Subject: Shoulder-support exoskeleton for overhead work

Hello,

We maintain ship hulls and build most of our own field equipment. Our grinders work for hours with raised arms, holding tools of up to 2.4 kg, and their shoulders suffer. We want a passive exoskeleton, worn on the upper body, that helps to hold up both upper arms. We need 20 a year.

Each arm should get up to 4.47 N m of lift, over at least 50 degrees of arm movement at a time. Jobs vary, so the help must suit upper arms anywhere from 20 to 130 degrees up from hanging, and be reset without tools. With the help switched off, the arm must swing freely from hanging to straight up. Switching should take one gloved finger, 15 N at most, and must never let a loaded arm fly up.

People will rest on it: allow 130 N on each upper-arm support, midway along the upper arm. Allow a 200 N sideways knock at the shoulder too. The weight belongs on the hips. The whole thing may weigh 6 kg and be 800 mm wide with the arms hanging, because we pass through scaffolding. It must fit hips of 880 to 1050 mm and give 100 mm of back-length adjustment.

We also record posture. Our logger supplies 5 V and reads the angle of every arm-following joint as a voltage. It has one keyed push-pull connector per side, size 0B, six poles.

Sites are damp and full of grinding dust. Our own fitters will do the repairs, so a worn lifting unit must come off with hex keys alone.

We aim for 6,000 euros a unit, parts and labour, at this volume.

Regards,
Field Equipment, Hull Services

# The design

## What the arms ask for

The worst load is an arm resting with its tool. 130 N at 136 mm from the shoulder axis is 17.7 N m, four times the spring's 4.47 N m. The spring therefore helps, and a hard stop carries the rest.

The same 130 N tilts the hinges behind the shoulder. With the links folded and the arm forward, it acts about 0.43 m from the middle hinge: 56 N m. Both arms together, about 0.28 m ahead of the spine, tip it forward by 260 × 0.28 = 73 N m, which the back pad and hip belt take.

## Following a shoulder without a motor

| Question | Option | At the brief's limits | Result |
|---|---|---|---|
| Path to the shoulder | One hinged bracket a side | The shoulder unit stays on one circle | Rejected |
| | Two links | Reaches any place, but the place then fixes the unit's heading | Rejected |
| | Three links on vertical hinges | Place and heading are both free | Chosen |
| Lift | Spring on the back, with a cable | 149 N of cable pull at 30 mm radius, led across three free hinges | Rejected |
| | Torsion spring on the shoulder axis | Acts directly between the outer link and the arm | Chosen |
| Setting the range | Friction clutch at 28 mm radius | 17.7 / (0.15 × 0.028) = 4.2 kN of clamping | Rejected |
| | Two-pin ratchet | 17.7 / (2 × 0.028) = 316 N a pin | Chosen |
| Tubes | Carbon composite | Saves about 0.25 kg of 0.6 kg, but needs its own moulds or layups | Rejected on price |
| | Aluminium | Sawn from extruded lengths | Chosen |

Vertical hinges carry weight without needing a torque to hold them. The links are 168, 168 and 118 mm between axes. Each sits 29 mm above the one before, so that they fold past each other behind the shoulder.

## Hinges that carry 56 N m

Each hinge has a 10 mm pin in two flanged polymer bushings, whose middles are 18 mm apart. The couple is 56 / 0.018 = 3.1 kN, or 26 MPa over 10 × 12 mm of bushing, which allows about 80 MPa. The pin sees 32 × 56,000 / (π × 9.96³) = 577 MPa, so it is hardened to yield above 1,000 MPa. The 25 mm link tube, with its 1.5 mm wall, sees about 80 MPa and yields at 170 MPa.

A curved key under each upper fitting runs in a slot of the lower one and ends the travel. For the knock, the root hinge is worst: with the outer hinge on its 75° stop, the lever is 384 mm. 200 × 384 / 10.3 = 7.5 kN on 4.8 × 6.5 mm, inside the key's chamfer, is 239 MPa, against about 275 MPa yield for 6061-T6. The travels differ from hinge to hinge and mirror from side to side, so there are four barrel fittings. One pin fitting serves all six hinges.

## A spring that winds as the arm comes down

The spring starts with 8° of preload and winds 60° more. At 66 N mm a degree that gives 0.5 N m at the top and 4.47 N m at the bottom. Wire of 4 mm on a 44 mm mean diameter, with 4.4 turns, has this rate. Its stress is 32 × 4,470 / (π × 4³) × 1.073 = 763 MPa, about half the wire's strength. Wire of 3.5 mm would see about 1,130 MPa and could take a set.

The coils lie in a drum fixed to the outer link. One leg bears on the drum, the other on a hardened disk. Two cheeks carry the arm bar round the drum on 6901 ball bearings, 33.5 mm apart. The cuff load hangs 74 mm inboard and puts 130 × 94 / 33.5 = 365 N on the inner bearing, against a static rating of about 1.5 kN.

## Moving the range, and letting go safely

Two straight pins drop into pockets of the disk. As the arm rises they climb the pockets' ramps; as it falls they push on upright walls. The range therefore ends at the highest of 65, 85, 105, 125 or 145° that the wearer reaches, and no tool is needed.

The mode lever lifts the pins only through a soft spring, with 4.7 N net. At full torque the pins press on their walls with 4.47 / 0.028 = 160 N in all. Even with a friction coefficient of 0.05, 8 N holds them in. With the guides' friction they stay in down to about 1 N m. They leave once the wearer has raised the arm that far, and the last lift then goes at once.

## Carrying it on the hips

A 28 mm eight-sided tube slides in a 33.2 mm one with 0.2 mm of play. The outer tube measures 34.9 mm over its corners, which suits a bought quick-release seat clamp. Travel is 120 mm, and 79 mm stays inserted at the top. The 73 N m puts about 85 MPa in the upper tube. At full height, though, the 4 mm limit mark is a hole in its rear face just above the collar, and its edge sees about 250 MPa, past yield. The marks must move to a side face, and the tube's fatigue life be worked out, before release. The side straps have long tails that follow the travel.

## How twenty a year are made

| Pieces | Material | Process | What it asks of the shape |
|---|---|---|---|
| Spine, link and arm tubes | 6063-T6 | Sawn, drilled or slit | Straight, square ends |
| Clamps, root bracket, barrel fittings, module flange, link socket, sensor arm | 6061-T6 | Milled | Few set-ups, tool-sized corners |
| Pin fittings, drum, cheeks, tip block, mode lever | 7075-T6 | Milled | Bearing seats open to the tool |
| Base and back holders; neck holder | 7075-T6; 5052-H32 | Laser-cut; rolled; bent | One thickness each |
| Hinge and lock pins | Stainless 420 | Turned, hardened, ground | Plain shanks |
| Spring disks; shaft and pull rod | 42CrMo4 | Milled and hardened; turned | Left and right disks |
| Arbor | Phosphor bronze | Turned | Bore and disk seat in one chucking |
| Torsion springs | Stainless 301 | Coiled, stress-relieved | Straight legs, opposite hands |
| Cuff shells, sensor caps, lead covers | PA12 | Powder-printed | No tooling |
| Domes; cam seats | Resin; acetal | Printed; milled | The dome carries no load |
| Belt, back, shoulder and cuff pads | Flame-retardant foam | Cut, shaped warm | Constant thickness |
| Neck pad | Flame-retardant foam | Moulded | Draft in its slot |
| Covers and straps | Flame-retardant fabric | Cut, sewn | Flat blanks |

Bushings, bearings, buckles, cuff dials, screws and lead plugs are bought.

## Four angles through six poles

Each side has four joints to record. Four signals, 5 V and ground fill the six poles exactly. Magnetic sensors sit on the joint axes. A 2.6 mm lead crosses each vertical hinge with slack, and is tied at both ends of every link cover, so a pull stops there. Junction boards under the covers take in two hinge sensors; the root hinge's joins beside the spine, by a splice that isn't drawn yet.

## Building and repairing it

1. Press the bushings and bond the fittings into the tubes.
2. Build each module from the drum outward. The slack spring and its disk go in together, turned until the stop lug passes its buffer.
3. Clamp the spine together and fit the holders, pads and straps.
4. Lower each link onto its hinge, push the pin up from below, screw it from above and fit the sensor under it.
5. Lay the leads, with the link covers off, and close the covers.

To change a module, two screws free the sensor arm, which stays on its lead. Three more release the module's tenon from the link.

## Check against the brief

- **Lift, 4.47 N m:** not shown. 68 × 66 N mm gives 4.49 N m at the bottom of the range, but spring tolerance or friction can take it lower. The model lacks an adjustable preload; one must be added before release, so that each spring can be set on a gauge. It falls to 0.5 N m at the top.
- **50° at a time:** met, 60°.
- **Arm angles 20 to 130°:** met; the five ranges span 5 to 145° and are reset by arm and lever. At 130° the lift is 1.5 N m.
- **Free swing:** met, from 12° behind hanging to 12° past upright.
- **Switching, 15 N:** to be tested; estimate 9 N.
- **No sudden release:** to be tested, with oiled pins and part-wound springs.
- **130 N resting:** hinge pins, link tubes and bearings hold by calculation; the spine tube isn't shown to until its marks move. The printed cuff, glued joints and spine collar's grip are to be tested.
- **200 N knock:** the stops hold by calculation, 239 MPa at the root slot; glued joints and spine clamps are to be tested.
- **6 kg:** to be tested by weighing the first unit, with the links' sleeves. The specification is 4.8 kg; a cautious estimate, with the foam at 150 kg/m³, is 5.5 kg. Both are without the sleeves.
- **800 mm width:** about 720 mm over the levers on an average wearer; broad shoulders to be tested. Safe passage through scaffolding is missed, as the folded links can snag.
- **Hips 880 to 1050 mm:** to be tested; estimate 790 to 1190 mm.
- **Weight on the hips:** to be tested; the spine stands on the belt, but the shoulder straps may take a share.
- **Back length, 100 mm:** met, 120 mm.
- **Logger:** 5 V and six poles a side are met; the sensor circuit still has to be designed, and the plug's keying and pole order asked of the buyer.
- **Damp and dust:** to be tested. Only a close gap guards the hinges, and the plain and blackened steel parts need their grease. Steel dust clings to magnets and can short the boards, so these need a coating and the hinges need seals, neither drawn yet.
- **Hex keys:** met, five screws.
- **6,000 euros:** not costed; quotes are needed before release. Shared pin fittings, printed nylon and the bought clamp serve it; 37 milled pieces a unit and three special tube sections work against it.

Weak spots: a 2.4 kg tool held 0.55 m out asks 13 N m by itself, so the wearer still bears most of the load. Lowering the range means going through free mode. The module has no torque adjustment. The folded links stand about 160 mm behind the spine's axis and can snag, which on a scaffold can pull the wearer into a fall. Each side needs a smooth, flexible, flame-retardant sleeve that follows the folding without being drawn in. Its cut, its fastenings and its slack at hinges that turn by up to 190° have to be worked out, and tried among scaffold tubes at ground level, before release. The two sleeves may use the 0.5 kg left between the cautious estimate and 6 kg. The model doesn't have them yet. Grinding sparks could set ordinary foam and fabric alight on the wearer, so the pads, covers, bindings and straps are of flame-retardant grades. Their foam may weigh at most 150 kg/m³, which makes 0.57 kg for its 3.8 litres. These grades, and the sleeves, must still be tested under a grinder's sparks before release.

design.py (build123d, millimetres) builds the pieces and their assembly, and ends with product, the parts list, where each made piece names the folder of its shop programs. Its other words: bodies: what moves as one, the first standing still; joins: how the copies of a body hold; joints: a tree, each at 0 in the pose drawn; stops: copies that meet at the end of a range; followers: pushed along until they touch; springs: their two ends; cables: drawn only; order: each copy with the way it comes from, and how far; show: about six seconds of the product at work; stands: false if it is held, hung or bolted down; mounted: what a wall, door or bench holds; slings: cloth or cord fast to two bodies; carries: the load of its use; yearly: how many are made in a year; spec: the ratings, loads, sizes and flows of such a product; tools: tool points with their payload. Part 1 of 4:

FILE: design.py
"""Passive shoulder-support exoskeleton: a hip belt, a telescoping spine, and on each side
three folding links, a torsion-spring module and an arm cuff. x is the wearer's right, y is forward."""

import math
from collections import defaultdict, namedtuple
from functools import cache

from build123d import *


# ------------------------------------------------------------------ axes and pose
LEFT, RIGHT = -1, 1
ROOT_X, ROOT_Y = 66, 12  # root hinge from the spine's axis
LINK, SHORT_LINK, ARM = 168, 118, 189
HEADINGS = {LEFT: (-70, 57, 53), RIGHT: (-55, 57, 62)}  # links 1 to 3, forward of straight sideways
HINGE_RANGES = ((-120, 0), (0, 155), (-75, 115))  # each link against the one before
ARM_ANGLE = 7.5  # forward of plumb
LEVER_HEADINGS = {LEFT: 180, RIGHT: -50}  # each mode lever as it is swivelled about the shoulder axis
OVERSWING = 12  # past plumb, at the bottom and at the top
SUPPORT_ANGLE, SUPPORT_TORQUE, SHOULDER_LOAD = 60, 4.47, 35  # degrees, N m, and N down on each module
RESTING_LOAD = 130  # N on a cuff, from an arm that rests on the lower stop with its tool
SPINE_TRAVEL = (-30, 90)

# ------------------------------------------------------------------ spine
UPPER_AF, UPPER_WALL, UPPER_Z = 28, 1.6, (203, 584)
LOWER_AF, LOWER_WALL, LOWER_Z = 33.2, 2.5, (72, 372)  # 34.9 over the corners, for a cycle seat clamp
SPINE_CORNER = 6.5
SLIT_WIDTH, SLIT_LENGTH = 3.2, 70
MARK_D, MARK_PITCH, MARK_COUNT, MARK_TOP = 2, 30, 10, 10
LIMIT_MARK_D = 4  # the least insertion, 79 mm: this mark stands just clear of the collar at the top of the travel
CLAMP_HEIGHT, CLAMP_PITCH, CLAMP_GAP = 80, 60, 0.5
CAP_WALL, CAP_EAR, EAR_RIM, EAR_THICK, EAR_ROOT = 3, 4, 5.5, 8, 7
ROOT_Z, ROOT_SCREW_X, FOOT_SCREW_X = 445, 21.5, 24
FOOT_Z = LOWER_Z[0] + CLAMP_HEIGHT / 2
FOOT_WIDTH, FOOT_CHANNEL, FOOT_CHANNEL_DEPTH, FOOT_BOLTS = 42, 20, 9, (30, 48)
FOOT_BOLT_Z = 8
WING_X, WING_THICK, WING_KNEE, WING_SCREWS = 60, 5, 46, (106, 65)
COLLAR_BORE, COLLAR_D, COLLAR_HEIGHT, COLLAR_BOLT_X, COLLAR_CAM_Y = 34.9, 40, 15, -26, -17
COLLAR_LIP, COLLAR_LIP_BORE = 3, 32  # the lip rests on the lower tube's end, clear of the upper tube
PLUG_RIM, PLUG_LENGTH, PLUG_SCREW_X = 3, 16, 8.5
SHEET, NECK_SHEET = 1.9, 3.04
BOND = 0.15  # glue line round each insert

# ------------------------------------------------------------------ links and hinges
TUBE_AF, TUBE_WALL, TUBE_CORNER = 25, 1.5, 4
SPIGOT_AF, SPIGOT_CORNER = TUBE_AF - 2 * (TUBE_WALL + BOND), 2.5
FITTING, FITTING_LENGTH, FITTING_CORNER = 28, 26, 2
SPIGOT_LENGTH, CORE_D, CORE_DEPTH, TUBE_SCREW = 25, 14.5, 36, 9
CLIP_X, CLIP_Z, ROOT_CLIP_Z, ROOT_TIE = 21.5, 9, -15, (13, -20.5, 464)
CLIP_EYE, CLIP_WALL, CLIP_REACH, CLIP_TAB = 2.7, 0.8, 6, 1
CLIP_RISE = CLIP_EYE / 2 + CLIP_WALL
LINK1_Z = 471
BUSH_BORE, BUSH_D, BUSH_LENGTH, BUSH_FLANGE_D, BUSH_FLANGE = 10, 12, 12, 15, 1  # GFM-101215-12
LINK_STEP = FITTING + BUSH_FLANGE
PIN_D, PIN_SEAT, PIN_HEAD_D, PIN_HEAD, PIN_FILLET, END_PLAY = 9.96, 20, 13.5, 2.5, 0.5, 0.2
PIN_SHANK = PIN_SEAT + FITTING + 2 * BUSH_FLANGE + END_PLAY
# Each hinge is stopped by a curved key under its pin fitting's nose. A knock of 200 N at the module, with the chain stretched,
# puts 7.5 kN on the root's key: 220 MPa on the end of its slot
KEY_R, KEY_WIDTH, KEY_SPAN, KEY_HEIGHT, KEY_ROOT = 10.3, 4.8, 90, 8, 0.4
SLOT_PLAY, STOP_DEPTH = 0.4, KEY_HEIGHT - BUSH_FLANGE + 0.5
LEAD_IN = 0.5
MAGNET_D, MAGNET_HEIGHT, MAGNET_EDGE = 6, 2.5, 0.2
CUP_D, CUP_HEIGHT, CUP_SEAT = 8, 4.7, 1
SENSOR_R, SENSOR_NOSE, SENSOR_NOSE_WIDTH, SENSOR_HEIGHT = 12, 21, 19.5, 12
SENSOR_SCREWS = ((-16, -6.5), (-16, 6.5))
SENSOR_ROOM_D, SENSOR_PORT = 18.6, 5.4  # the port passes the lead's plug
SENSOR_LIP, PILOT_PLAY = 1.2, 0.2  # each case is centred by its hinge or by the sensor arm, and each board by its case
BOARD_R, BOARD_TONGUE, BOARD_TONGUE_WIDTH, BOARD_THICK, SOCKET_X = 10, 18, 7.6, 1.6, -13.5
COVER_X, COVER_HEIGHT, COVER_DEPTH, COVER_WALL, COVER_BEVEL, COVER_SKIRT = (57, 141), 24, 11, 1.5, 4, 6.2
COVER_SCREWS, COVER_SEAT = (64, LINK - FITTING_LENGTH - TUBE_SCREW), 19
LEAD_D, LEAD_PORT, LEAD_PORT_Y, LEAD_PORT_Z = 2.6, 3.4, 17, 5.2
TIE_D, TIE_WIDTH, TIE_X = 4.6, 1.8, (COVER_X[0] + 3, COVER_X[1] - 3)
JUNCTION_SIZE, JUNCTION_IN, JUNCTION_OUT, SOCKET_MOUTH = (80, 20), (115, 5), 91, 2.5  # the board under the cover and its sockets
INSULATOR = 0.5  # between that board and the tube

# ------------------------------------------------------------------ spring module: z runs outward along the shoulder axis
DRUM_R, DRUM_BORE_R, DRUM_Z, DRUM_FLOOR, DRUM_PAD = 36, 32.6, (-16, 16.5), 3, 34
FLANGE_SIZE, FLANGE_THICK, FLANGE_SCREWS, FLANGE_NECK, FLANGE_WAIST = (26, 25), 8, (20, 19), 8, 14
DOWEL_D, DOWEL_LENGTH, DOWEL_PRESS, DOWEL_PLAY = 3, 8, 0.02, 0.03  # two dowels locate the flange on the drum
TENON_SIZE, TENON_LENGTH, TENON_CORNER, TENON_PLAY = (FLANGE_WAIST, 15), 16, 3.4, 0.1  # the module plugs into link 3
TENON_SCREW_X, SIDE_SCREW_X = -54, -59.5
SHORT_TUBE = SHORT_LINK - FITTING_LENGTH - DRUM_PAD - FLANGE_THICK - FLANGE_NECK
BLOCK_R, BLOCK_TOP, BLOCK_RELIEF, BLOCK_CORNER, POCKET_CORNER = 26.2, 12.2, 3, 3.4, 5  # the spring's anchor inside the drum
HUB_D, HUB_TOP, RING_SEAT_D, RING_SEAT_Z, RECESS_D, RECESS_Z = 17, 4, 15, -10.5, 31.5, -9.7
BEARING_BORE, BEARING_D, BEARING_WIDTH, BEARING_RELIEF_D, BEARING_RELIEF = 12, 24, 6, 20.5, 0.5  # 6901
SHAFT_D, SHAFT_SEAT_D, SHAFT_BORE = 13.96, 12.005, 7  # k5 seats
CHEEK_SEAT_D, HUB_BORE = 24.02, 11.97  # H7 for the bearing, which slides in and is bonded, and a press fit for the shaft
ARBOR_BORE, ARBOR_D, ARBOR_SEAT_D, ARBOR_FLANGE_D, ARBOR_FLANGE = 14, 17, 16.88, 22, 1.5
# The spring gives 66 N mm a degree: 0.5 N m at the upper stop, and 4.47 N m at the lower one with 765 MPa, half its wire's strength
WIRE, SPRING_BORE, SPRING_TURNS = 4, 40, 4.5 - SUPPORT_ANGLE / 720
SPRING_PITCH, SPRING_LEG, SPRING_GRIP, SPRING_START, SPRING_Z, SPRING_PRELOAD = 4.5, 18, 13, 180, -10.9, 8
COIL_R = (SPRING_BORE + WIRE) / 2
LEG_FLAT = COIL_R + WIRE / 2
MANDREL_D, MANDREL_WALL, SADDLE_D, SADDLE_TOP, SADDLE_WALL, SADDLE_HALF = 36, 2, 34, -7, 4, 40
SADDLE_LEAD, STUD_D, STUD_HEIGHT, STUD_ANGLE = 1, 5, 3.2, 157.5  # a stud under the disk pushes the spring down the lead-in of the drum's saddle
DISK_R, DISK_THICK, DISK_TOP, LUG_HEIGHT, LUG_END = 32, 3.5, 16, 5.5, 19.5
STOP_LUG, STOP_LUG_HEIGHT, STOP_NOSE_R, STOP_NOSE_HEIGHT, LUG_CORNER = (54, 66), 8.2, 29.2, 11.5, 0.8
WINDOW_R, WINDOW_D, WINDOW_ANGLES = 18.5, 10, (90, 135, 180, 225, 270)
# A stop lug squeezes its buffer by a fifth, which takes 0.13 J; then its nose lands on the drum's ledge, with half the spring's preload left
BUFFER_START, BUFFER_SPAN, BUFFER_THICK, BUFFER_GIVE = STOP_LUG[1] + SUPPORT_ANGLE / 2, 20, 8, 4
TAIL_R, TAIL_SPAN, TAIL_D, TAIL_NECK = 30, 8, 4.4, 3.2  # each buffer's tail, in a keyhole of the drum
# The lock is a ratchet: two pins stand on the upright walls of the disk's pockets, and ride up their ramps as the arm rises past the
# supported range. That range ends at the highest of these arm angles that the wearer reaches in support mode
LOCK_ANGLES = (65, 85, 105, 125, 145)
LOCK_R, LOCK_POCKET_D, LOCK_FLOOR, LOCK_RAMP = 28, 4.76, 0.2, 4.2  # a pocket's floor and mouth are so much longer than wide
LOCK_D, LOCK_PIN, LOCK_SPIGOT_D, LOCK_EDGE = 4.4, 11, 3.4, 0.2
LOCK_BITE, LOCK_CLEAR, LOCK_PLAY, LOCK_OVER = 2.3, 0.7, 0.1, 1.5
LOCK_LIFT, LOCK_DEPTH = LOCK_BITE + LOCK_CLEAR, LOCK_BITE + LOCK_PLAY
CHEEK_Z, CHEEK_THICK, CHEEK_HUB, CHEEK_HUB_D, GUIDE_D, GUIDE_HOLE = 17, 4, 7.2, 30, 9, 4.5
INNER_HUB, DISH_R, DISH_FLOOR, BOSS_D, BOSS_TOP = CHEEK_Z + RING_SEAT_Z, 26, 2, 12, 3.3
DROP_R, TIP_R, TIP_Y = 42, 20, 45  # teardrop: large circle, small circle and the distance between them
INNER_INSET, OUTER_INSET, CHEEK_EDGE = 1, 2.5, 1
DOME_HEM, DOME_TOP, DOME_EDGE, DOME_WALL = 17.4, 42, 13, 2
DOME_SCREW_R, DOME_SCREW_ANGLES, DOME_BOSS_D, DOME_SEAT = 35.5, (30, 150, 205, 335), 7.6, 25.2
TIP_END, TIP_CLEAR, TIP_SCREWS, TIP_CORE_D, INSERT_CORE_D = 59, 37, ((-15, -42), (15, -42)), 18, 11
YOKE_THICK, YOKE_WIDTH, YOKE_END = 2.28, 18, 9
YOKE_Z = DISK_TOP + LOCK_CLEAR + LOCK_PIN
YOKE_TOP = YOKE_Z + YOKE_THICK
ROD_D, GUIDE_BORE, SEAT_D, SEAT_TOP, SEAT_THICK = 5.9, 6, 20, DOME_TOP + 3.5, 2
BRIDGE_SIZE, BRIDGE_SPAN, BRIDGE_TOP, BRIDGE_SCREW_X, BRIDGE_SCREW_SEAT = (52, 22), 31, 39, 20.5, 33.5  # the cam seat under the dome
ROD_COLLAR_D, ROD_COLLAR, ROD_FOOT = 10.5, 1, 4.8
STEM_D, STEM_THREAD, STEM_HEAD, ROD_STEM, PIVOT_STEM = 4, (3, 4), (6, 3), 12, 10  # shoulder screws: diameters and lengths
WASHER = (4.3, 9, 0.8)  # ISO 7089 M4: bore, outside, thickness
Coil = namedtuple("Coil", "wire outer coils free")
RETURN_SPRING, PAWL_SPRING, LIFT_SPRING = Coil(1.2, 10, 3.5, 16), Coil(0.8, 14, 4, 22.5), Coil(0.5, 5.8, 10, 25.5)
CAM_LOW, CAM_SHIFT, LEVER_WIDTH, LEVER_LENGTH, LEVER_FORK = 5, 2, 13.8, 34, 6.1
CAM_HIGH = CAM_LOW + LOCK_LIFT
LEVER_RANGE = (-15, 197)  # it rests on its flats, at 0 and at 180, and can be pressed so far past them against the spring
PIVOT_Z = SEAT_TOP + CAM_HIGH
HOLDER_HEIGHT, HOLDER_NOSE, HOLDER_Z = 4.7, 3.1, -24.7
STRIP_WIDTH, STRIP_FACE, STRIP_GAP, STRIP_END, STRIP_EDGE, STRIP_BLEND = 18, -26.6, 1, -52, 1.5, 5
STRIP_RIM, STRIP_GROOVE, STRIP_SCREWS, POST_CLEAR = 2, 3.2, ((-46, -4.4), (-46, 4.4)), 0.3

# ------------------------------------------------------------------ arm bar and cuff: the bar runs along -y
BAR_PLUG_RIM, BAR_PLUG_LENGTH, BAR_SCREWS = 2, 18, (-73, -177)
CUFF_R, CUFF_Z, CUFF_FOAM, CUFF_GAP, CUFF_CORNER = 54, -74, 8, 36, 10
SHELL_WALL, SHELL_ANGLES, SHELL_Y, SADDLE_WIDTH, SADDLE_BAND, SADDLE_ANGLE = 4, (-135, 50), (-187, -66), 22, 7, 20
CUFF_SCREW_ANGLE, CUFF_SCREW_Y, CUFF_SCREW_HEAD, CUFF_SCREW_LENGTH, CUFF_SEAT = -28, (-78, -173), (11, 1.8), 8, 4.3
SHELL_ROOT = 6  # the shell's wall at the pad's screws, from where it tapers away under the arm
TEE_FLANGE, TEE_BARREL, TEE_SEAT = (14, 0.8), (5.5, 4.5), -1  # M4 T-nuts under the pad's facing: diameters and heights
DIAL_Y, DIAL_BASE, DIAL_FLOOR = -136, (30, 24), 9
STRAP_ANGLE, STRAP_TAB = -122, 11  # where the strap is screwed to the shell
LADDER_WIDTH, LADDER_THICK, LADDER_END, LADDER_PITCH, LADDER_TOOTH = 14, 2, 112, 3, 0.8
TONGUE_ANGLE, TONGUE_SIZE = 42, (19, 15)
SHELL_SCREW_SEAT, SHELL_REBATE = 2.5, 19

# ------------------------------------------------------------------ harness: each pad is foam between a facing and a lining, bound round its edge
PAD, FACING, WEBBING, BINDING, BINDING_WIDTH, SHOULDER_BINDING = 15, 0.5, 1.5, 1, 8, 6
BINDING_EASE = 0.4  # between a pad's cut edge and the fold of its binding
CLINCH_HOLE, HEAD_ROOM = 5.4, 9
BACK_Y = 33
BACK_PROFILE = [(58, 240), (BACK_Y, 380, 60), (BACK_Y, 500, 60), (62, 590)]  # y, z, radius
BACK_PAD = [(0, 326), (14, 326, 14), (27, 296, 40), (34, 255, 16), (108, 253, 22), (126, 345, 50), (86, 412, 40),
            (86, 462, 30), (116, 492, 14), (116, 566, 20), (56, 574, 30), (16, 534, 24), (0, 534)]  # x, z, radius
BACK_HOLDER = [(0, 366), (20, 366, 14), (48, 306, 20), (52, 280, 10), (94, 280, 10), (94, 356, 30), (64, 408, 30),
               (64, 478, 20), (110, 518, 14), (111, 542, 8), (51, 558, 8), (47, 526, 20), (27, 511, 20), (0, 511)]
HOLDER_PROFILE = [*BACK_PROFILE[:-1], (46, 590)]  # its upper lobes stand off the pad, to pass the top straps
STRAP_SLOT, STRAP_SLOT_AT, STRAP_BAR = (50, 6), (80.5, 536.5), 10
POCKET_X, POCKET_Z = (46, 98), (266, 301)
NECK_Y, NECK_BLADE, NECK_TOP, NECK_WIDTH = 38, 56, 624, 80
NECK_ROWS = [(0, 38, 15, 623, 22), (20, 39, 15, 625, 23), (40, 44, 15, 632, 28), (60, 51, 16, 639, 32), (79, 58, 18, 643, 36)]  # x, y, half depth, z, half height
BELT_Y, BELT_FLAT, BELT_R, BELT_SIDE, BELT_FRONT_R, BELT_FRONT_TURN, BELT_END = 31, 45, 130, 16, 125, 40, 44
BELT_EDGES = [(0, 70, 194), (105, 65, 199), (195, 80, 213), (335, 109, 215), (400, 119, 214)]  # round from the spine, bottom, top
BASE_Z = (82, 183)
FLAP_R, FLAP_Z, FLAP_TAB, FLAP_SEAM, FLAP_SEAM_WIDTH = 23, (92, 179), 112, -81, 13
SHOULDER_AT, SHOULDER_SLOPE, SHOULDER_WIDTH, CHEST_Y = (100, 0, 600), 15, 60, 291
SHOULDER_PROFILE = [(64, -72), (82, -20, 50), (135, 18, 60), (215, 16, 70), (CHEST_Y, -85, 90), (CHEST_Y, -215)]
TOP_STRAP, SIDE_STRAP, BELT_STRAP = 38, 25, 50
CHEST_Z, WAIST_Z = 462, 170
STRAP_Y = CHEST_Y + BINDING
TOP_STRAP_KNEE, TOP_STRAP_END, TAB_END, ADJUSTER_AT = (BACK_Y, -32), (94, BACK_Y, 384), 180, 46  # the adjuster's middle is so far from the knee
BUCKLE_LENGTH = {SIDE_STRAP: 56, TOP_STRAP: 64, BELT_STRAP: 70}
BUCKLE_THICK, BUCKLE_RAIL, BUCKLE_END, BAR_D = 8, 3.5, 9.5, 2.9  # a bar lies so far from each end
SLIDER_LENGTH, SLIDER_AT = 18, 44
WEB_GAP, NIP, NIP_R, LOOP_R, STITCHED = 0.1, 30, 2, 2.5, 14  # how webbing comes back on itself, and the length of a seam
BELT_TAIL, CHEST_TAIL = 150, 80  # for a girth of 790 to 1190 mm
ANCHOR_Z, ANCHOR_SEAM_Z = (76, 208), 140
TAILS = {LEFT: (82, 26, 56), RIGHT: (70, 0, 0)}  # each tail's knee from its buckle; its end behind the knee, and its height
PLUG_X, PLUG_Y, PLUG_Z = 52, 54, 184

MIN = (Align.CENTER, Align.CENTER, Align.MIN)
MAX = (Align.CENTER, Align.CENTER, Align.MAX)
X, Y, Z = Vector(1, 0, 0), Vector(0, 1, 0), Vector(0, 0, 1)


# ================================================================== sketches and holes
def polar(radius, angle):
    return radius * math.cos(math.radians(angle)), radius * math.sin(math.radians(angle))


def rounded(corners):
    """A polygon through corners (x, y) or (x, y, radius)."""
    points = [c[:2] for c in corners]
    if sum(a[0] * b[1] - a[1] * b[0] for a, b in zip(points, points[1:] + points[:1])) < 0:
        points.reverse()
    with BuildSketch() as sketch:
        Polygon(*points, align=None)
        for x, y, radius in (c for c in corners if len(c) > 2 and c[2]):
            fillet(sketch.vertices().sort_by_distance((x, y, 0))[0], radius)
    return sketch.sketch


def both_halves(half):
    """The corners of an outline that is symmetric about x = 0, from those of its right half."""
    half = [c for c in half if c[0]]
    return half + [(-c[0], *c[1:]) for c in reversed(half)]


def octagon_corners(af, radius=0):
    return [(*polar(af / 2 / math.cos(math.pi / 8), 22.5 + 45 * k), radius) for k in range(8)]


def octagon(af, radius=0):
    return rounded(octagon_corners(af, radius))


def arc_slot(radius, middle, span, width):
    """A curved slot or key with round ends, whose centres lie `span` degrees apart."""
    with BuildSketch() as sketch:
        with BuildLine(mode=Mode.PRIVATE) as way:
            CenterArc((0, 0), radius, middle - span / 2, span)
        SlotArc(way.edges()[0], width)
    return sketch.sketch


def teardrop(inset=0):
    """The module's outline, with its tip toward -y."""
    lean = math.degrees(math.asin((DROP_R - TIP_R) / TIP_Y))
    big, small = DROP_R - inset, TIP_R - inset
    (bx, by), (sx, sy) = polar(big, -lean), polar(small, -lean)
    with BuildSketch() as sketch:
        with BuildLine():
            ThreePointArc((bx, by), (0, big), (-bx, by))
            Line((-bx, by), (-sx, sy - TIP_Y))
            ThreePointArc((-sx, sy - TIP_Y), (0, -TIP_Y - small), (sx, sy - TIP_Y))
            Line((sx, sy - TIP_Y), (bx, by))
        make_face()
    return sketch.sketch


PITCH = {2.5: 0.45, 3: 0.5, 4: 0.7, 5: 0.8}
CLEARANCE = {2.5: 2.9, 3: 3.4, 4: 4.5, 5: 5.5}
TAPPING_PILOT = {2.9: 2.3}
SINK = 2.24  # a countersunk head over its thread
POINT = 0.3  # a drill's point over its diameter

# kind: drill, flat (flat-bottomed), ream, bore, tap or sink; mouth: the diameter of its countersink or lead-in
Bore = namedtuple("Bore", "kind at along d depth through mouth", defaults=(False, 0))


def pilot(hole):
    """Diameter and depth to which a hole is drilled first."""
    if hole.kind == "tap":
        return round(hole.d - PITCH[hole.d], 2), hole.depth + 2.5 * PITCH[hole.d]
    return (round(hole.d - (0.2 if hole.d < 13 else 0.5), 1), hole.depth + 1) if hole.kind == "ream" else (hole.d, hole.depth)


def cut_holes(holes):
    for hole in holes:
        with Locations(Plane(hole.at, z_dir=hole.along)):
            Cylinder(hole.d / 2, hole.depth, align=MIN, mode=Mode.SUBTRACT)
            if hole.mouth:
                Cone(hole.mouth / 2, hole.d / 2, (hole.mouth - hole.d) / 2, align=MIN, mode=Mode.SUBTRACT)
            if not hole.through and hole.kind in ("drill", "ream", "tap"):
                d, depth = pilot(hole)
                if depth > hole.depth:
                    Cylinder(d / 2, depth, align=MIN, mode=Mode.SUBTRACT)
                with Locations((0, 0, depth)):
                    Cone(d / 2, 0, POINT * d, align=MIN, mode=Mode.SUBTRACT)


def across(kind, at, way, d, width, depth):
    """A hole through each wall of a hollow piece that is `width` across."""
    return [Bore(kind, Vector(at) - way * (s * width / 2), way * s, d, depth, True) for s in (1, -1)]


# ================================================================== sheet that follows a profile
class Drape:
    """Sheet, foam or cloth bent about parallel axes. Its profile lies in `plane`, begins at `start` with `heading`,
    and runs through straights (a length) and bends (radius, turn to the left). The sheet lies `lift` to the right
    of it. In the flat, u runs along the profile and v along the plane's normal."""

    Zone = namedtuple("Zone", "u length point heading radius turn")

    def __init__(self, plane, start, heading, run, thick, lift=0):
        self.plane, self.thick, self.lift, self.zones = plane, thick, lift, []
        u, point = 0, Vector(start)
        for item in run:
            radius, turn = item if isinstance(item, tuple) else (0, 0)
            zone = self.Zone(u, item, point, heading, radius, turn)
            if turn:
                zone = zone._replace(length=math.radians(abs(turn)) * (self.inner(zone) + self.k(zone) * thick))
            self.zones.append(zone)
            u += zone.length
            point, heading = self.along(zone, u)
        self.length = u

    @staticmethod
    def run_through(corners):
        """The straights and bends between corners (x, y, radius)."""
        legs = [Vector(b[:2]) - Vector(a[:2]) for a, b in zip(corners, corners[1:])]
        run, taken = [], 0
        for leg, after, corner in zip(legs, legs[1:], corners[1:]):
            turn = math.degrees(math.atan2(leg.cross(after).Z, leg.dot(after)))
            tangent = corner[2] * math.tan(math.radians(abs(turn) / 2))
            run += [leg.length - taken - tangent, (corner[2], turn)]
            taken = tangent
        return run + [legs[-1].length - taken]

    @classmethod
    def through(cls, plane, corners, thick, lift=0, then=()):
        """A drape through its profile's corners, and on along the run `then`."""
        (x0, y0, *_), (x1, y1, *_) = corners[:2]
        return cls(plane, (x0, y0), math.degrees(math.atan2(y1 - y0, x1 - x0)), [*cls.run_through(corners), *then], thick, lift)

    def inner(self, zone):
        return zone.radius + self.lift if zone.turn > 0 else zone.radius - self.lift - self.thick

    def k(self, zone):
        ratio = self.inner(zone) / self.thick
        return 0.38 if ratio <= 1 else 0.43 if ratio <= 3 else 0.5

    @staticmethod
    def centre(zone):
        return zone.point + Vector(polar(zone.radius, zone.heading + math.copysign(90, zone.turn)))

    @staticmethod
    def along(zone, u):
        if not zone.turn:
            return zone.point + Vector(polar(u - zone.u, zone.heading)), zone.heading
        heading, side = zone.heading + zone.turn * (u - zone.u) / zone.length, math.copysign(90, zone.turn)
        return zone.point + Vector(polar(zone.radius, zone.heading + side)) - Vector(polar(zone.radius, heading + side)), heading

    def frame(self, u, v=0, zone=None):
        """The plane that touches the sheet's underside at u, v."""
        zone = zone or next((z for z in reversed(self.zones) if z.u <= u), self.zones[0])
        point, heading = self.along(zone, u)
        ahead, up = Vector(polar(1, heading)), Vector(polar(1, heading - 90))
        return Plane(self.plane.location * Plane(point + up * self.lift + Z * v, x_dir=ahead, z_dir=up).location)

    def flat(self, point, radius=0):
        """Where a point near the sheet lies in the flat."""
        local, best = self.plane.to_local_coords(Vector(point)), []
        spot = Vector(local.X, local.Y)
        for zone in self.zones:
            if zone.turn:
                a, b = zone.point - self.centre(zone), spot - self.centre(zone)
                run = math.degrees(math.atan2(a.cross(b).Z, a.dot(b))) / zone.turn * zone.length
            else:
                run = (spot - zone.point).dot(Vector(polar(1, zone.heading)))
            u = zone.u + min(max(run, 0), zone.length)
            best.append(((self.along(zone, u)[0] - spot).length, u))
        return min(best)[1], local.Z, radius

    def bent(self, blank):
        """The solids of the blank as bent, one for each straight and bend."""
        solids = []
        for zone in self.zones:
            first, last = zone is self.zones[0], zone is self.zones[-1]
            window = Face(Wire.make_polygon([(u, v) for u, v in ((zone.u - 50 * first, -999), (zone.u + zone.length + 50 * last, -999),
                                                                 (zone.u + zone.length + 50 * last, 999), (zone.u - 50 * first, 999))]))
            for face in (f for whole in blank.faces() for part in whole.intersect(window) or [] for f in part.faces()):
                if zone.turn:
                    solids.append(self.rolled(zone, face))
                else:
                    solids.append(self.frame(0, 0, zone).location * Solid.extrude(face, Z * self.thick))
        return solids

    def rolled(self, zone, face):
        rim = [[e @ (i / 24) for i in range(25)] for e in face.edges()]
        u0, u1 = min(p.X for e in rim for p in e), max(p.X for e in rim for p in e)
        longest = max((e[-1] - e[0]).length for e in rim if abs(e[-1].X - e[0].X) > 1e-6)
        count, sections, edges = max(4, round(max(u1 - u0, longest) / 4)), [], set()
        for u in (u0 + (u1 - u0) * i / count for i in range(count + 1)):
            vs = [a.Y + (b.Y - a.Y) * (u - a.X) / (b.X - a.X) for e in rim for a, b in zip(e, e[1:])
                  if abs(b.X - a.X) > 1e-6 and min(a.X, b.X) - 1e-6 <= u <= max(a.X, b.X) + 1e-6]
            corners = ((min(vs), 0), (max(vs), 0), (max(vs), self.thick), (min(vs), self.thick))
            sections.append(Wire.make_polygon([self.frame(u, 0, zone).from_local_coords((0, v, w)) for v, w in corners]))
            edges.add((round(min(vs), 6), round(max(vs), 6)))
        if len(edges) > 1:
            return Solid.make_loft(sections)
        axis = Axis(self.plane.from_local_coords(self.centre(zone)), self.plane.z_dir * math.copysign(1, zone.turn))
        return Solid.revolve(Face(sections[0]), abs(zone.turn) * (u1 - u0) / zone.length, axis)


# A strap that bends about axes of several directions goes on in further blanks. Each is listed in `onward` with the zone of
# the one before and the zone of its own that lie in one plane. `holes` (u, v, diameter) are those that lie in a bend.
Blank = namedtuple("Blank", "drape outline handed onward holes", defaults=(RIGHT, (), ()))


def draped(blank):
    with BuildPart() as piece:
        add([solid for part in (blank, *(b for b, _, _ in blank.onward)) for solid in part.drape.bent(part.outline)])
        for u, v, d in blank.holes:
            with Locations(blank.drape.frame(u, v)):
                Cylinder(d / 2, 4 * blank.drape.thick, mode=Mode.SUBTRACT)
        if blank.handed == LEFT:
            mirror(about=Plane.YZ, mode=Mode.REPLACE)
    return piece.part


def folded_binding(foam, width=BINDING_WIDTH):
    """Tape that is folded round the whole edge of a pad, over its facing and its lining. Each corner of its section runs on a rail."""
    rim, under, over, edge = foam.outline.face().outer_wire(), -FACING, foam.drape.thick + FACING, -BINDING_EASE
    section = [(width, under), (edge, under), (edge, over), (width, over),
               (width, over + BINDING), (edge - BINDING, over + BINDING), (edge - BINDING, under - BINDING), (width, under - BINDING)]
    count = round(rim.length / 4)
    points = [rim.position_at(k / count) for k in range(count)]
    turn = math.copysign(1, sum(a.cross(b).Z for a, b in zip(points, points[1:] + points[:1])))
    inward = [Z.cross(rim.tangent_at(k / count)) * turn for k in range(count)]
    rails = [Edge.make_spline([foam.drape.frame(*tuple(point + way * inset)[:2]).from_local_coords((0, 0, height)) for point, way in zip(points, inward)],
                              periodic=True, parameters=list(range(count + 1))) for inset, height in section]
    with BuildPart() as piece:
        add(Solid(Shell([Face.make_surface_from_curves(a, b) for a, b in zip(rails, rails[1:] + rails[:1])])))
        if foam.handed == LEFT:
            mirror(about=Plane.YZ, mode=Mode.REPLACE)
    return piece.part


def band(middle, width, end_radius=0):
    """A strap along the corners (u, v, radius) of its centre line."""
    points = [Vector(c[:2]) for c in middle]
    ways = [(b - a).normalized() for a, b in zip(points, points[1:])]
    edges = {1: [], -1: []}
    for point, corner, before, after in zip(points, middle, ways[:1] + ways, ways + ways[-1:]):
        mitre = Z.cross(before + after) / (1 + before.dot(after)) * (width / 2)
        for side in edges:
            radius = end_radius if before is after else corner[2] - side * math.copysign(width / 2, before.cross(after).Z)
            edges[side].append((*tuple(point + mitre * side)[:2], radius))
    return rounded(edges[1] + edges[-1][::-1])


def pierced(outline, spots, d):
    with BuildSketch() as sketch:
        add(outline)
        with Locations(*(spot[:2] for spot in spots)):
            Circle(d / 2, mode=Mode.SUBTRACT)
    return sketch.sketch


def border(outline, seam, width=BINDING_WIDTH):
    """A flat binding along an edge. Its two ends meet at `seam`."""
    with BuildSketch() as sketch:
        add(outline)
        offset(amount=-width, mode=Mode.SUBTRACT)
        with Locations(seam[:2]):
            Rectangle(3 * width, 0.5, mode=Mode.SUBTRACT)
    return sketch.sketch


# ================================================================== spine
def tube(af, wall, corner, length, holes):
    """An eight-sided tube along x."""
    with BuildPart() as piece:
        with BuildSketch(Plane.YZ):
            add(octagon(af, corner))
            add(octagon(af - 2 * wall, corner - wall), mode=Mode.SUBTRACT)
        extrude(amount=length)
        cut_holes(holes)
    return piece.part


UPPER_LENGTH, LOWER_LENGTH = UPPER_Z[1] - UPPER_Z[0], LOWER_Z[1] - LOWER_Z[0]
MARKS = [*((UPPER_Z[1] - MARK_TOP - k * MARK_PITCH, MARK_D) for k in range(MARK_COUNT)),
         (LOWER_Z[1] + COLLAR_LIP - SPINE_TRAVEL[1] + LIMIT_MARK_D / 2, LIMIT_MARK_D)]
UPPER_TUBE_HOLES = [Bore("drill", (z - UPPER_Z[0], -UPPER_AF / 2, 0), Y, d, UPPER_WALL + 0.5, True) for z, d in MARKS]


def make_upper_spine_tube():
    return tube(UPPER_AF, UPPER_WALL, SPINE_CORNER, UPPER_LENGTH, UPPER_TUBE_HOLES)


def make_lower_spine_tube():
    with BuildPart() as piece:
        add(tube(LOWER_AF, LOWER_WALL, SPINE_CORNER, LOWER_LENGTH, []))
        with BuildSketch(Plane.XY):
            with Locations((LOWER_LENGTH, 0)):
                SlotOverall(2 * SLIT_LENGTH, SLIT_WIDTH)
        extrude(amount=LOWER_AF, mode=Mode.SUBTRACT)
    return piece.part


def clamp_screws(x):
    return [(sx * x, sz * CLAMP_PITCH / 2) for sx in (-1, 1) for sz in (-1, 1)]


def cap_holes(x):
    return [Bore("drill", (sx, -CLAMP_GAP - CAP_EAR, sz), Y, CLEARANCE[4], CAP_EAR, True) for sx, sz in clamp_screws(x)]


ROOT_CAP_HOLES = [*cap_holes(ROOT_SCREW_X), *(Bore("tap", (s * ROOT_SCREW_X, -CLAMP_GAP - CAP_EAR, ROOT_CLIP_Z), Y, 2.5, CAP_EAR, True) for s in (-1, 1))]
FOOT_CAP_HOLES = cap_holes(FOOT_SCREW_X)


def clamp_cap(af, screw_x, holes):
    """The rear half of a clamp round an eight-sided tube."""
    with BuildPart() as piece:
        with BuildSketch():
            add(octagon(af + 2 * CAP_WALL))
            Rectangle(2 * (screw_x + EAR_RIM), 2 * (CLAMP_GAP + CAP_EAR))
            add(octagon(af), mode=Mode.SUBTRACT)
            split(bisect_by=Plane.XZ.offset(CLAMP_GAP))
        extrude(amount=CLAMP_HEIGHT / 2, both=True)
        cut_holes(holes)
    return piece.part


def make_root_cap():
    return clamp_cap(UPPER_AF, ROOT_SCREW_X, ROOT_CAP_HOLES)


def foot_outline():
    """The foot clamp from behind: a body with a round ear for each screw, blended into it."""
    with BuildSketch() as sketch:
        Rectangle(FOOT_WIDTH, 2 * CLAMP_HEIGHT)
        with Locations((0, -CLAMP_PITCH / 2), (0, CLAMP_PITCH / 2)):
            SlotCenterToCenter(2 * FOOT_SCREW_X, 2 * EAR_RIM)
        offset(amount=EAR_ROOT)
        offset(amount=-EAR_ROOT)
    return sketch.sketch


def make_foot_cap():
    with BuildPart() as piece:
        add(clamp_cap(LOWER_AF, FOOT_SCREW_X, FOOT_CAP_HOLES))
        extrude(Plane.XZ * foot_outline(), LOWER_AF, both=True, mode=Mode.INTERSECT)
    return piece.part


FOOT_FRONT = BELT_Y - SHEET
FOOT_BOLT_SPOTS = [(sx * FOOT_BOLTS[0] / 2, FOOT_BOLT_Z + sz * FOOT_BOLTS[1] / 2) for sx in (-1, 1) for sz in (-1, 1)]
FOOT_SOCKET_HOLES = [*(Bore("tap", (x, CLAMP_GAP, z), Y, 4, EAR_THICK, True) for x, z in clamp_screws(FOOT_SCREW_X)),
                     *(Bore("tap", (x, FOOT_FRONT, z), -Y, 4, 10) for x, z in FOOT_BOLT_SPOTS)]


def make_foot_socket():
    with BuildPart() as piece:
        with BuildSketch():
            ear, top = FOOT_SCREW_X + EAR_RIM, CLAMP_GAP + EAR_THICK
            floor = FOOT_FRONT - FOOT_CHANNEL_DEPTH
            add(rounded(both_halves([(ear, CLAMP_GAP), (ear, top), (FOOT_WIDTH / 2, top), (FOOT_WIDTH / 2, FOOT_FRONT),
                                     (FOOT_CHANNEL / 2, FOOT_FRONT), (FOOT_CHANNEL / 2, floor)])))
            add(octagon(LOWER_AF), mode=Mode.SUBTRACT)
        extrude(amount=CLAMP_HEIGHT / 2, both=True)
        extrude(Plane.XZ * foot_outline(), FOOT_FRONT, both=True, mode=Mode.INTERSECT)
        cut_holes(FOOT_SOCKET_HOLES)
    return piece.part


BARREL_TOP = LINK1_Z - LINK_STEP + FITTING / 2 - ROOT_Z
WING_SPOTS = [(sx * WING_SCREWS[0] / 2, sz * WING_SCREWS[1] / 2) for sx in (-1, 1) for sz in (-1, 1)]


def stop_slot(hinge, side):
    """The slot in a barrel's top in which the next link's key runs, clear of both sides, and meets an end at each end of the travel."""
    low, high = HINGE_RANGES[hinge]
    middle = side * (180 + (low + high) / 2) + (180 if (hinge, side) == (0, LEFT) else 0)
    return arc_slot(KEY_R, middle, KEY_SPAN + high - low - math.degrees((SLOT_PLAY - 0.1) / KEY_R), KEY_WIDTH + SLOT_PLAY)


def barrel_holes(x, y, top, nose):
    """Bushing seat of a hinge, and the threads for its sensor, whose nose points along x."""
    return [Bore("ream", (x, y, top), -Z, BUSH_D, FITTING, True, BUSH_D + 2 * LEAD_IN),
            Bore("sink", (x, y, top - FITTING), Z, BUSH_D, LEAD_IN, True, BUSH_D + 2 * LEAD_IN),
            *(Bore("tap", (x - nose * sx, y + sy, top - FITTING), Z, 2.5, 5) for sx, sy in SENSOR_SCREWS)]


ROOT_BRACKET_HOLES = [*(h for s in (LEFT, RIGHT) for h in barrel_holes(s * ROOT_X, ROOT_Y, BARREL_TOP, -s)),
                      *(Bore("tap", (x, CLAMP_GAP, z), Y, 4, 8.5) for x, z in clamp_screws(ROOT_SCREW_X)),
                      *(Bore("drill", (x, BACK_Y - WING_THICK, z), Y, CLEARANCE[4], WING_THICK, True) for x, z in WING_SPOTS)]


def make_root_bracket():
    """The front half of the root clamp, with two wings for the back holder and the two root barrels."""
    ear, rear, r = ROOT_SCREW_X + EAR_RIM, BACK_Y - WING_THICK, SPINE_CORNER
    half, flat = FITTING / 2, FITTING / 2 * math.tan(math.pi / 8)
    front = [(WING_X, BACK_Y), (WING_KNEE - 3, BACK_Y, 3), (ear - 2, 14, r), (13, 14, r), (7, UPPER_AF / 2 + 3, 3)]
    with BuildPart() as piece:
        with BuildSketch():
            add(rounded(both_halves([(ear, CLAMP_GAP), (ear, EAR_THICK, r), (WING_KNEE, rear, r), (WING_X, rear), *front])))
        extrude(amount=CLAMP_HEIGHT / 2, both=True)
        with BuildSketch(Plane.XY.offset(BARREL_TOP)):
            barrel = [(ROOT_X + x, ROOT_Y + y, FITTING_CORNER) for x, y in ((-flat, -half), (flat, -half), (half, -flat), (half, flat))]
            waist = ROOT_X - flat - (CLAMP_GAP - ROOT_Y + half)
            add(rounded([(ear - 1, CLAMP_GAP), (waist, CLAMP_GAP, r), *barrel, (ROOT_X + half + flat + ROOT_Y - BACK_Y, BACK_Y, FITTING_CORNER),
                         (WING_KNEE + 1, BACK_Y), (ear - 1, 11)]))
            mirror(about=Plane.YZ)
        extrude(amount=-FITTING)
        extrude(octagon(UPPER_AF, SPINE_CORNER), CLAMP_HEIGHT, both=True, mode=Mode.SUBTRACT)
        with BuildSketch(Plane.XY.offset(BARREL_TOP)):
            for side in (LEFT, RIGHT):
                with Locations((side * ROOT_X, ROOT_Y)):
                    add(stop_slot(0, side))
        extrude(amount=-STOP_DEPTH, mode=Mode.SUBTRACT)
        cut_holes(ROOT_BRACKET_HOLES)
    return piece.part


def plug(af, wall, corner, rim, length, holes):
    """A bonded end plug: its rim stands on z = 0, its spigot hangs below."""
    with BuildPart() as piece:
        extrude(octagon(af, corner), rim)
        extrude(octagon(af - 2 * (wall + BOND), corner - wall), -length)
        chamfer(piece.faces().sort_by(Axis.Z)[0].edges(), LEAD_IN)
        cut_holes(holes)
    return piece.part


SPINE_PLUG_HOLES = [Bore("tap", (s * PLUG_SCREW_X, 0, PLUG_RIM), -Z, 4, 10) for s in (-1, 1)]


def make_spine_plug():
    return plug(UPPER_AF, UPPER_WALL, SPINE_CORNER, PLUG_RIM, PLUG_LENGTH, SPINE_PLUG_HOLES)


def make_spine_collar():
    """Quick-release seat clamp 34.9: collar, bolt and thumb nut. It squeezes the slit end of the lower tube onto the upper one."""
    with BuildPart() as piece:
        with BuildSketch():
            Circle(COLLAR_D / 2)
            with Locations((COLLAR_BOLT_X + 3, 0)):
                RectangleRounded(18, 20, 2)
            Circle(COLLAR_BORE / 2, mode=Mode.SUBTRACT)
            with Locations((COLLAR_BOLT_X, 0)):
                Rectangle(24, SLIT_WIDTH, mode=Mode.SUBTRACT)
        extrude(amount=COLLAR_HEIGHT / 2, both=True)
        with BuildSketch(Plane.XY.offset(COLLAR_HEIGHT / 2)):
            Circle(COLLAR_D / 2 - 1)
            Circle(COLLAR_LIP_BORE / 2, mode=Mode.SUBTRACT)
            with Locations((COLLAR_BOLT_X, 0)):
                Rectangle(30, SLIT_WIDTH, mode=Mode.SUBTRACT)
        extrude(amount=COLLAR_LIP)
        with Locations(Plane((COLLAR_BOLT_X, 0, 0), z_dir=Y)):
            Cylinder(2.5, -2 * COLLAR_CAM_Y)
            with Locations((0, 0, 10)):
                Cylinder(6.5, 17, align=MIN)
        fillet(piece.faces().sort_by(Axis.Y)[-1].edges(), 4)
        with Locations((COLLAR_BOLT_X, COLLAR_CAM_Y)):
            Cylinder(3.5, COLLAR_HEIGHT)
    return piece.part


def make_collar_lever():
    """The seat clamp's cam lever, about its pivot."""
    with BuildPart() as piece:
        with BuildSketch():
            Circle(7)
            add(band([(0, -4, 0), (24, -10, 30), (46, -7, 30), (61, 2, 0)], 4, 1.5))
            Circle(3.55, mode=Mode.SUBTRACT)
        extrude(amount=COLLAR_HEIGHT / 2, both=True)
        with BuildSketch(Plane.XY):
            add(rounded([(-8, -8), (0, -4), (4, 0), (8, 0), (8, 8), (-8, 8)]))
            with Locations((-4, -4)):
                Rectangle(8, 8, mode=Mode.SUBTRACT)
        extrude(amount=2.7, both=True, mode=Mode.SUBTRACT)
        with BuildSketch(Plane.XZ):
            add(rounded([(45, -3.5, 0.6), (57, -3.5, 1), (57, 4, 1)]))
        extrude(amount=20, both=True, mode=Mode.SUBTRACT)
    return piece.part


# ================================================================== links
TUBE_LENGTH = LINK - 2 * FITTING_LENGTH
WALL_HOLE = TUBE_WALL + 0.5
LINK_TUBE_HOLES = [*(h for x in (TUBE_SCREW, TUBE_LENGTH - TUBE_SCREW) for h in across("drill", (x, 0, 0), Y, CLEARANCE[3], TUBE_AF, WALL_HOLE)),
                   Bore("drill", (COVER_SCREWS[0] - FITTING_LENGTH, -TUBE_AF / 2, 0), Y, TAPPING_PILOT[2.9], WALL_HOLE, True)]
MODULE_X = SHORT_LINK - FITTING_LENGTH  # the shoulder axis from the short tube's inner end
SHORT_TUBE_HOLES = [*across("drill", (TUBE_SCREW, 0, 0), Z, CLEARANCE[3], TUBE_AF, WALL_HOLE),
                    *across("drill", (MODULE_X + TENON_SCREW_X, 0, 0), Y, CLEARANCE[3], TUBE_AF, WALL_HOLE),
                    Bore("drill", (MODULE_X + SIDE_SCREW_X, 0, TUBE_AF / 2), -Z, CLEARANCE[3], WALL_HOLE, True)]


def make_link_tube():
    return tube(TUBE_AF, TUBE_WALL, TUBE_CORNER, TUBE_LENGTH, LINK_TUBE_HOLES)


def make_short_link_tube():
    return tube(TUBE_AF, TUBE_WALL, TUBE_CORNER, SHORT_TUBE, SHORT_TUBE_HOLES)


def spigot(plane, length):
    """An insert's eight-sided spigot, out of `plane`."""
    with BuildPart() as piece:
        extrude(plane * octagon(SPIGOT_AF, SPIGOT_CORNER), length)
        chamfer(piece.faces().sort_by(Axis((0, 0, 0), plane.z_dir))[-1].edges(), LEAD_IN)
    return piece.part


def spigot_holes(way):
    return [Bore("drill", X * (way * (FITTING_LENGTH + SPIGOT_LENGTH)), X * -way, CORE_D, CORE_DEPTH),
            *across("tap", X * (way * (FITTING_LENGTH + TUBE_SCREW)), Y, 3, SPIGOT_AF, 5)]


def fitting(way):
    """A hinge fitting round the z axis, with its spigot along +x or -x."""
    head = [c for c in octagon_corners(FITTING, FITTING_CORNER) if c[0] < 0]
    with BuildPart() as piece:
        corners = [*head, (FITTING_LENGTH, -FITTING / 2), (FITTING_LENGTH, FITTING / 2)]
        extrude(rounded([(way * c[0], *c[1:]) for c in corners]), FITTING / 2, both=True)
        add(spigot(Plane(X * (way * FITTING_LENGTH), x_dir=Y, z_dir=X * way), SPIGOT_LENGTH))
    return piece.part


PIN_FITTING_HOLES = [*spigot_holes(1),
                     Bore("bore", (0, 0, -FITTING / 2), Z, BUSH_BORE, PIN_SEAT, False, BUSH_BORE + 2 * LEAD_IN),
                     Bore("drill", (0, 0, FITTING / 2), -Z, CLEARANCE[5], FITTING - PIN_SEAT, True, 5 * SINK),
                     *(Bore("tap", (CLIP_X, s * FITTING / 2, z), Y * -s, 2.5, 5) for s in (-1, 1) for z in (-CLIP_Z, CLIP_Z))]
BARREL_FITTING_HOLES = [*spigot_holes(-1), *barrel_holes(0, 0, FITTING / 2, -1)]


def make_pin_fitting():
    under = -FITTING / 2
    with BuildPart() as piece:
        add(fitting(1))
        extrude(Plane.XY.offset(under) * arc_slot(KEY_R, 180, KEY_SPAN, KEY_WIDTH), -KEY_HEIGHT)
        fillet(piece.faces().filter_by(Plane.XY).filter_by_position(Axis.Z, under, under)[0].inner_wires().edges(), KEY_ROOT)
        chamfer(piece.faces().sort_by(Axis.Z)[0].edges(), LEAD_IN)
        cut_holes(PIN_FITTING_HOLES)
    return piece.part


def barrel_fitting(hinge, side):
    with BuildPart() as piece:
        add(fitting(-1))
        extrude(Plane.XY.offset(FITTING / 2) * stop_slot(hinge, side), -STOP_DEPTH, mode=Mode.SUBTRACT)
        cut_holes(BARREL_FITTING_HOLES)
    return piece.part


def make_barrel_fitting(side):
    return barrel_fitting(1, side)


def make_outer_barrel_fitting(side):
    return barrel_fitting(2, side)


def turned(profile, holes=()):
    """A piece of revolution about z, from its corners (radius, z)."""
    with BuildPart() as piece:
        revolve(Plane.XZ * rounded(profile), Axis.Z)
        cut_holes(holes)
    return piece.part


PIN_HOLES = [Bore("tap", (0, 0, PIN_SHANK), -Z, 5, 10), Bore("flat", (0, 0, -PIN_HEAD), Z, CUP_D + 0.1, CUP_SEAT)]
CUP_POCKET = Bore("flat", (0, 0, 0), Z, MAGNET_D + 0.1, MAGNET_HEIGHT)


def make_hinge_pin():
    r, head = PIN_D / 2, PIN_HEAD_D / 2
    return turned([(0, -PIN_HEAD), (head - LEAD_IN, -PIN_HEAD), (head, LEAD_IN - PIN_HEAD), (head, 0), (r, 0, PIN_FILLET),
                   (r, PIN_SHANK - LEAD_IN), (r - LEAD_IN, PIN_SHANK), (0, PIN_SHANK)], PIN_HOLES)

def make_magnet_cup():
    """Keeps the sensor's magnet off the steel of the pin."""
    return turned([(0, 0), (CUP_D / 2 - 0.3, 0), (CUP_D / 2, 0.3), (CUP_D / 2, CUP_HEIGHT), (0, CUP_HEIGHT)], [CUP_POCKET])


def make_hinge_bushing():
    r, out, rim, end = BUSH_BORE / 2, BUSH_D / 2, BUSH_FLANGE_D / 2, BUSH_FLANGE - BUSH_LENGTH
    return turned([(r, end), (out - 0.3, end), (out, end + 0.5), (out, 0), (rim, 0), (rim, BUSH_FLANGE), (r + 0.5, BUSH_FLANGE), (r, BUSH_FLANGE - 0.5)])


def sensor_outline(margin=0):
    half, nose, corner = SENSOR_NOSE_WIDTH / 2 + margin, -SENSOR_NOSE - margin, 3 + margin
    with BuildSketch() as sketch:
        Circle(SENSOR_R + margin)
        add(rounded([(0, -half), (0, half), (nose, half, corner), (nose, -half, corner)]))
    return sketch.sketch


def board_outline(margin=0):
    with BuildSketch() as sketch:
        Circle(BOARD_R + margin)
        Rectangle(BOARD_TONGUE + margin, BOARD_TONGUE_WIDTH + 2 * margin, align=(Align.MAX, Align.CENTER))
        fillet(sketch.vertices().filter_by(lambda v: v.X < -1), 1)
    return sketch.sketch


def sensor_case(nose, height):
    """The board lies in a rebate at z = 0, with its chip up; the lead leaves through the nose."""
    with BuildPart() as piece:
        extrude(sensor_outline(), nose)
        Cylinder(SENSOR_R, height, align=MIN)
        extrude(board_outline(PILOT_PLAY / 2), BOARD_THICK, mode=Mode.SUBTRACT)
        with BuildSketch():
            Circle(SENSOR_ROOM_D / 2)
            Rectangle(BOARD_TONGUE - 1, BOARD_TONGUE_WIDTH - 1, align=(Align.MAX, Align.CENTER))
            with Locations(*SENSOR_SCREWS):
                Circle(CLEARANCE[2.5] / 2)
        extrude(amount=height, mode=Mode.SUBTRACT)
        with Locations((-BOARD_TONGUE, 0, BOARD_THICK)):
            Box(8, SENSOR_PORT, LEAD_PORT, align=MIN, mode=Mode.SUBTRACT)
    return piece.part


def make_sensor_cap():
    """Its lip sits on the flange of the hinge's lower bushing, which centres the chip under the magnet."""
    with BuildPart() as piece:
        add(sensor_case(SENSOR_HEIGHT, SENSOR_HEIGHT))
        with BuildSketch(Plane.XY.offset(SENSOR_HEIGHT)):
            Circle(SENSOR_R - 1)
            Circle((BUSH_FLANGE_D + PILOT_PLAY) / 2, mode=Mode.SUBTRACT)
        extrude(amount=-SENSOR_LIP)
    return piece.part


def make_sensor_holder():
    """It lies in the sensor arm's pocket and stands into the inner cheek's dish, 1 mm clear of its floor."""
    return sensor_case(HOLDER_NOSE, HOLDER_HEIGHT)


def lid_blank():
    with BuildSketch() as sketch:
        add(sensor_outline())
        with Locations(*SENSOR_SCREWS):
            Circle(CLEARANCE[2.5] / 2, mode=Mode.SUBTRACT)
    return sketch.sketch


def make_sensor_lid():
    with BuildPart() as piece:
        extrude(lid_blank(), SHEET)
    return piece.part


def make_sensor_board():  # a magnetic angle sensor
    with BuildPart() as piece:
        extrude(board_outline(), BOARD_THICK)
    return piece.part


def junction_outline():
    with BuildSketch() as sketch:
        with Locations((sum(COVER_X) / 2, 0)):
            RectangleRounded(*JUNCTION_SIZE, 1)
    return sketch.sketch


def junction_blank():
    return pierced(junction_outline(), [(x, 0) for x in COVER_SCREWS], 3.2)


def make_junction_board():  # plugs a hinge's sensor into the main lead
    with BuildPart() as piece:
        extrude(junction_blank(), BOARD_THICK)
    return piece.part


def make_board_insulator():  # keeps the junction board's tracks off the tube
    with BuildPart() as piece:
        extrude(junction_blank(), INSULATOR)
    return piece.part


def make_lead_cover():
    """Covers the junction board, and clamps it by two bosses. It lies on the link's -y side, closes on the tube's slanted faces,
    and lifts off the leads in its notches."""
    length, middle, face = COVER_X[1] - COVER_X[0], sum(COVER_X) / 2, TUBE_AF / 2 + COVER_DEPTH
    with BuildPart() as piece:
        for inset, mode in ((0, Mode.ADD), (COVER_WALL, Mode.SUBTRACT)):
            with BuildPart(mode=mode) as box:
                with Locations((middle, inset - face, 0)):
                    Box(length - 2 * inset, COVER_DEPTH + COVER_SKIRT, COVER_HEIGHT - 2 * inset, align=(Align.CENTER, Align.MIN, Align.CENTER))
                chamfer(box.faces().sort_by(Axis.Y)[0].edges(), COVER_BEVEL - 0.6 * inset)
        with BuildSketch(Plane.XZ.offset(face - COVER_WALL / 2)):
            with Locations(*((x, 0) for x in COVER_SCREWS)):
                Circle(4)
        extrude(amount=INSULATOR + BOARD_THICK + COVER_WALL / 2 - COVER_DEPTH)
        extrude(Plane.YZ * octagon(TUBE_AF, TUBE_CORNER), LINK, mode=Mode.SUBTRACT)
        cut_holes([Bore("flat", (x, -face, 0), Y, d, depth) for x in COVER_SCREWS for d, depth in ((CLEARANCE[3], COVER_DEPTH), (6, face - COVER_SEAT))])
        with BuildSketch(Plane.YZ):
            with Locations((5 - LEAD_PORT_Y, -LEAD_PORT_Z), (5 - LEAD_PORT_Y, LEAD_PORT_Z)):
                SlotCenterToCenter(10, LEAD_PORT)
        extrude(amount=LINK, mode=Mode.SUBTRACT)
    return piece.part


def make_lead_clip():
    """A P-clip: its screw on z, its eye along y."""
    with BuildPart() as piece:
        with BuildSketch(Plane.XZ):
            with Locations((-CLIP_REACH, 0)):
                Rectangle(CLIP_REACH + 3, CLIP_TAB, align=(Align.MIN, Align.MIN))
            with Locations((-CLIP_REACH, CLIP_RISE)):
                Circle(CLIP_RISE)
                Circle(CLIP_EYE / 2, mode=Mode.SUBTRACT)
        extrude(amount=3, both=True)
        Cylinder(CLEARANCE[2.5] / 2, 4, mode=Mode.SUBTRACT)
    return piece.part


# ================================================================== spring module
FLANGE_SPOTS = [(sy * FLANGE_SCREWS[0] / 2, sz * FLANGE_SCREWS[1] / 2) for sy in (-1, 1) for sz in (-1, 1)]
FLANGE_BACK = -DRUM_PAD - FLANGE_THICK
NECK_END = FLANGE_BACK - FLANGE_NECK
FLANGE_END = NECK_END - TENON_LENGTH
DOWEL_Y, DOWEL_SEAT = (-FLANGE_SCREWS[0] / 2, FLANGE_SCREWS[0] / 2), DOWEL_LENGTH / 2 + 0.3
MODULE_FLANGE_HOLES = [*(Bore("drill", (-DRUM_PAD, y, z), -X, CLEARANCE[3], FLANGE_THICK, True) for y, z in FLANGE_SPOTS),
                       *(Bore("ream", (-DRUM_PAD, y, 0), -X, DOWEL_D + DOWEL_PLAY, DOWEL_SEAT, False, DOWEL_D + 0.6) for y in DOWEL_Y),
                       Bore("tap", (TENON_SCREW_X, TENON_SIZE[0] / 2, 0), -Y, 3, TENON_SIZE[0], True),
                       Bore("tap", (SIDE_SCREW_X, 0, TENON_SIZE[1] / 2), -Z, 3, 9),
                       *(Bore("tap", (*at, -FLANGE_SIZE[1] / 2), Z, 3, 8) for at in STRIP_SCREWS)]


def make_module_flange():
    """Its tenon is screwed into link 3 and not bonded: with the module off, a straight driver passes the neck to the four screws."""
    with BuildPart() as piece:
        with BuildSketch(Plane.YZ.offset(FLANGE_BACK)):
            RectangleRounded(*FLANGE_SIZE, 1.5)
        extrude(amount=FLANGE_THICK)
        with BuildSketch(Plane.YZ.offset(FLANGE_BACK)):
            Rectangle(FLANGE_WAIST, FLANGE_SIZE[1])
        extrude(amount=-FLANGE_NECK)
        with BuildSketch(Plane.YZ.offset(NECK_END)):
            RectangleRounded(*TENON_SIZE, TENON_CORNER)
        extrude(amount=-TENON_LENGTH)
        chamfer(piece.faces().sort_by(Axis.X)[0].edges(), LEAD_IN)
        cut_holes(MODULE_FLANGE_HOLES)
    return piece.part


SOCKET_WALL = (SPIGOT_AF - min(TENON_SIZE)) / 2
LINK_SOCKET_HOLES = [*across("drill", (TENON_SCREW_X, 0, 0), Y, CLEARANCE[3], SPIGOT_AF, SOCKET_WALL),
                     Bore("drill", (SIDE_SCREW_X, 0, SPIGOT_AF / 2), -Z, CLEARANCE[3], SOCKET_WALL, True)]


def make_link_socket():  # bonded into the end of link 3, it takes the flange's tenon
    with BuildPart() as piece:
        add(spigot(Plane(X * NECK_END, x_dir=Y, z_dir=-X), TENON_LENGTH))
        with BuildSketch(Plane.YZ.offset(NECK_END)):
            RectangleRounded(*(size + TENON_PLAY for size in TENON_SIZE), TENON_CORNER)
        extrude(amount=-TENON_LENGTH, mode=Mode.SUBTRACT)
        chamfer(piece.faces().sort_by(Axis.X)[-1].inner_wires().edges(), LEAD_IN)
        cut_holes(LINK_SOCKET_HOLES)
    return piece.part


DRUM_HOLES = [Bore("ream", (0, 0, HUB_TOP), -Z, HUB_BORE, HUB_TOP - RING_SEAT_Z, True, BEARING_BORE + 2 * LEAD_IN),
              *(Bore("tap", (-DRUM_PAD, y, z), X, 3, DRUM_PAD - LEG_FLAT - BLOCK_RELIEF + 1.5, True) for y, z in FLANGE_SPOTS),
              *(Bore("ream", (-DRUM_PAD, y, 0), X, DOWEL_D - DOWEL_PRESS, DOWEL_SEAT) for y in DOWEL_Y)]
BUFFER_END = BUFFER_START + BUFFER_SPAN
SADDLE_X = (SPRING_BORE - SADDLE_D) / 2


def sector(start, end):
    return rounded([(0, 0), *(polar(3 * DRUM_R, a) for a in (start, (start + end) / 2, end))])
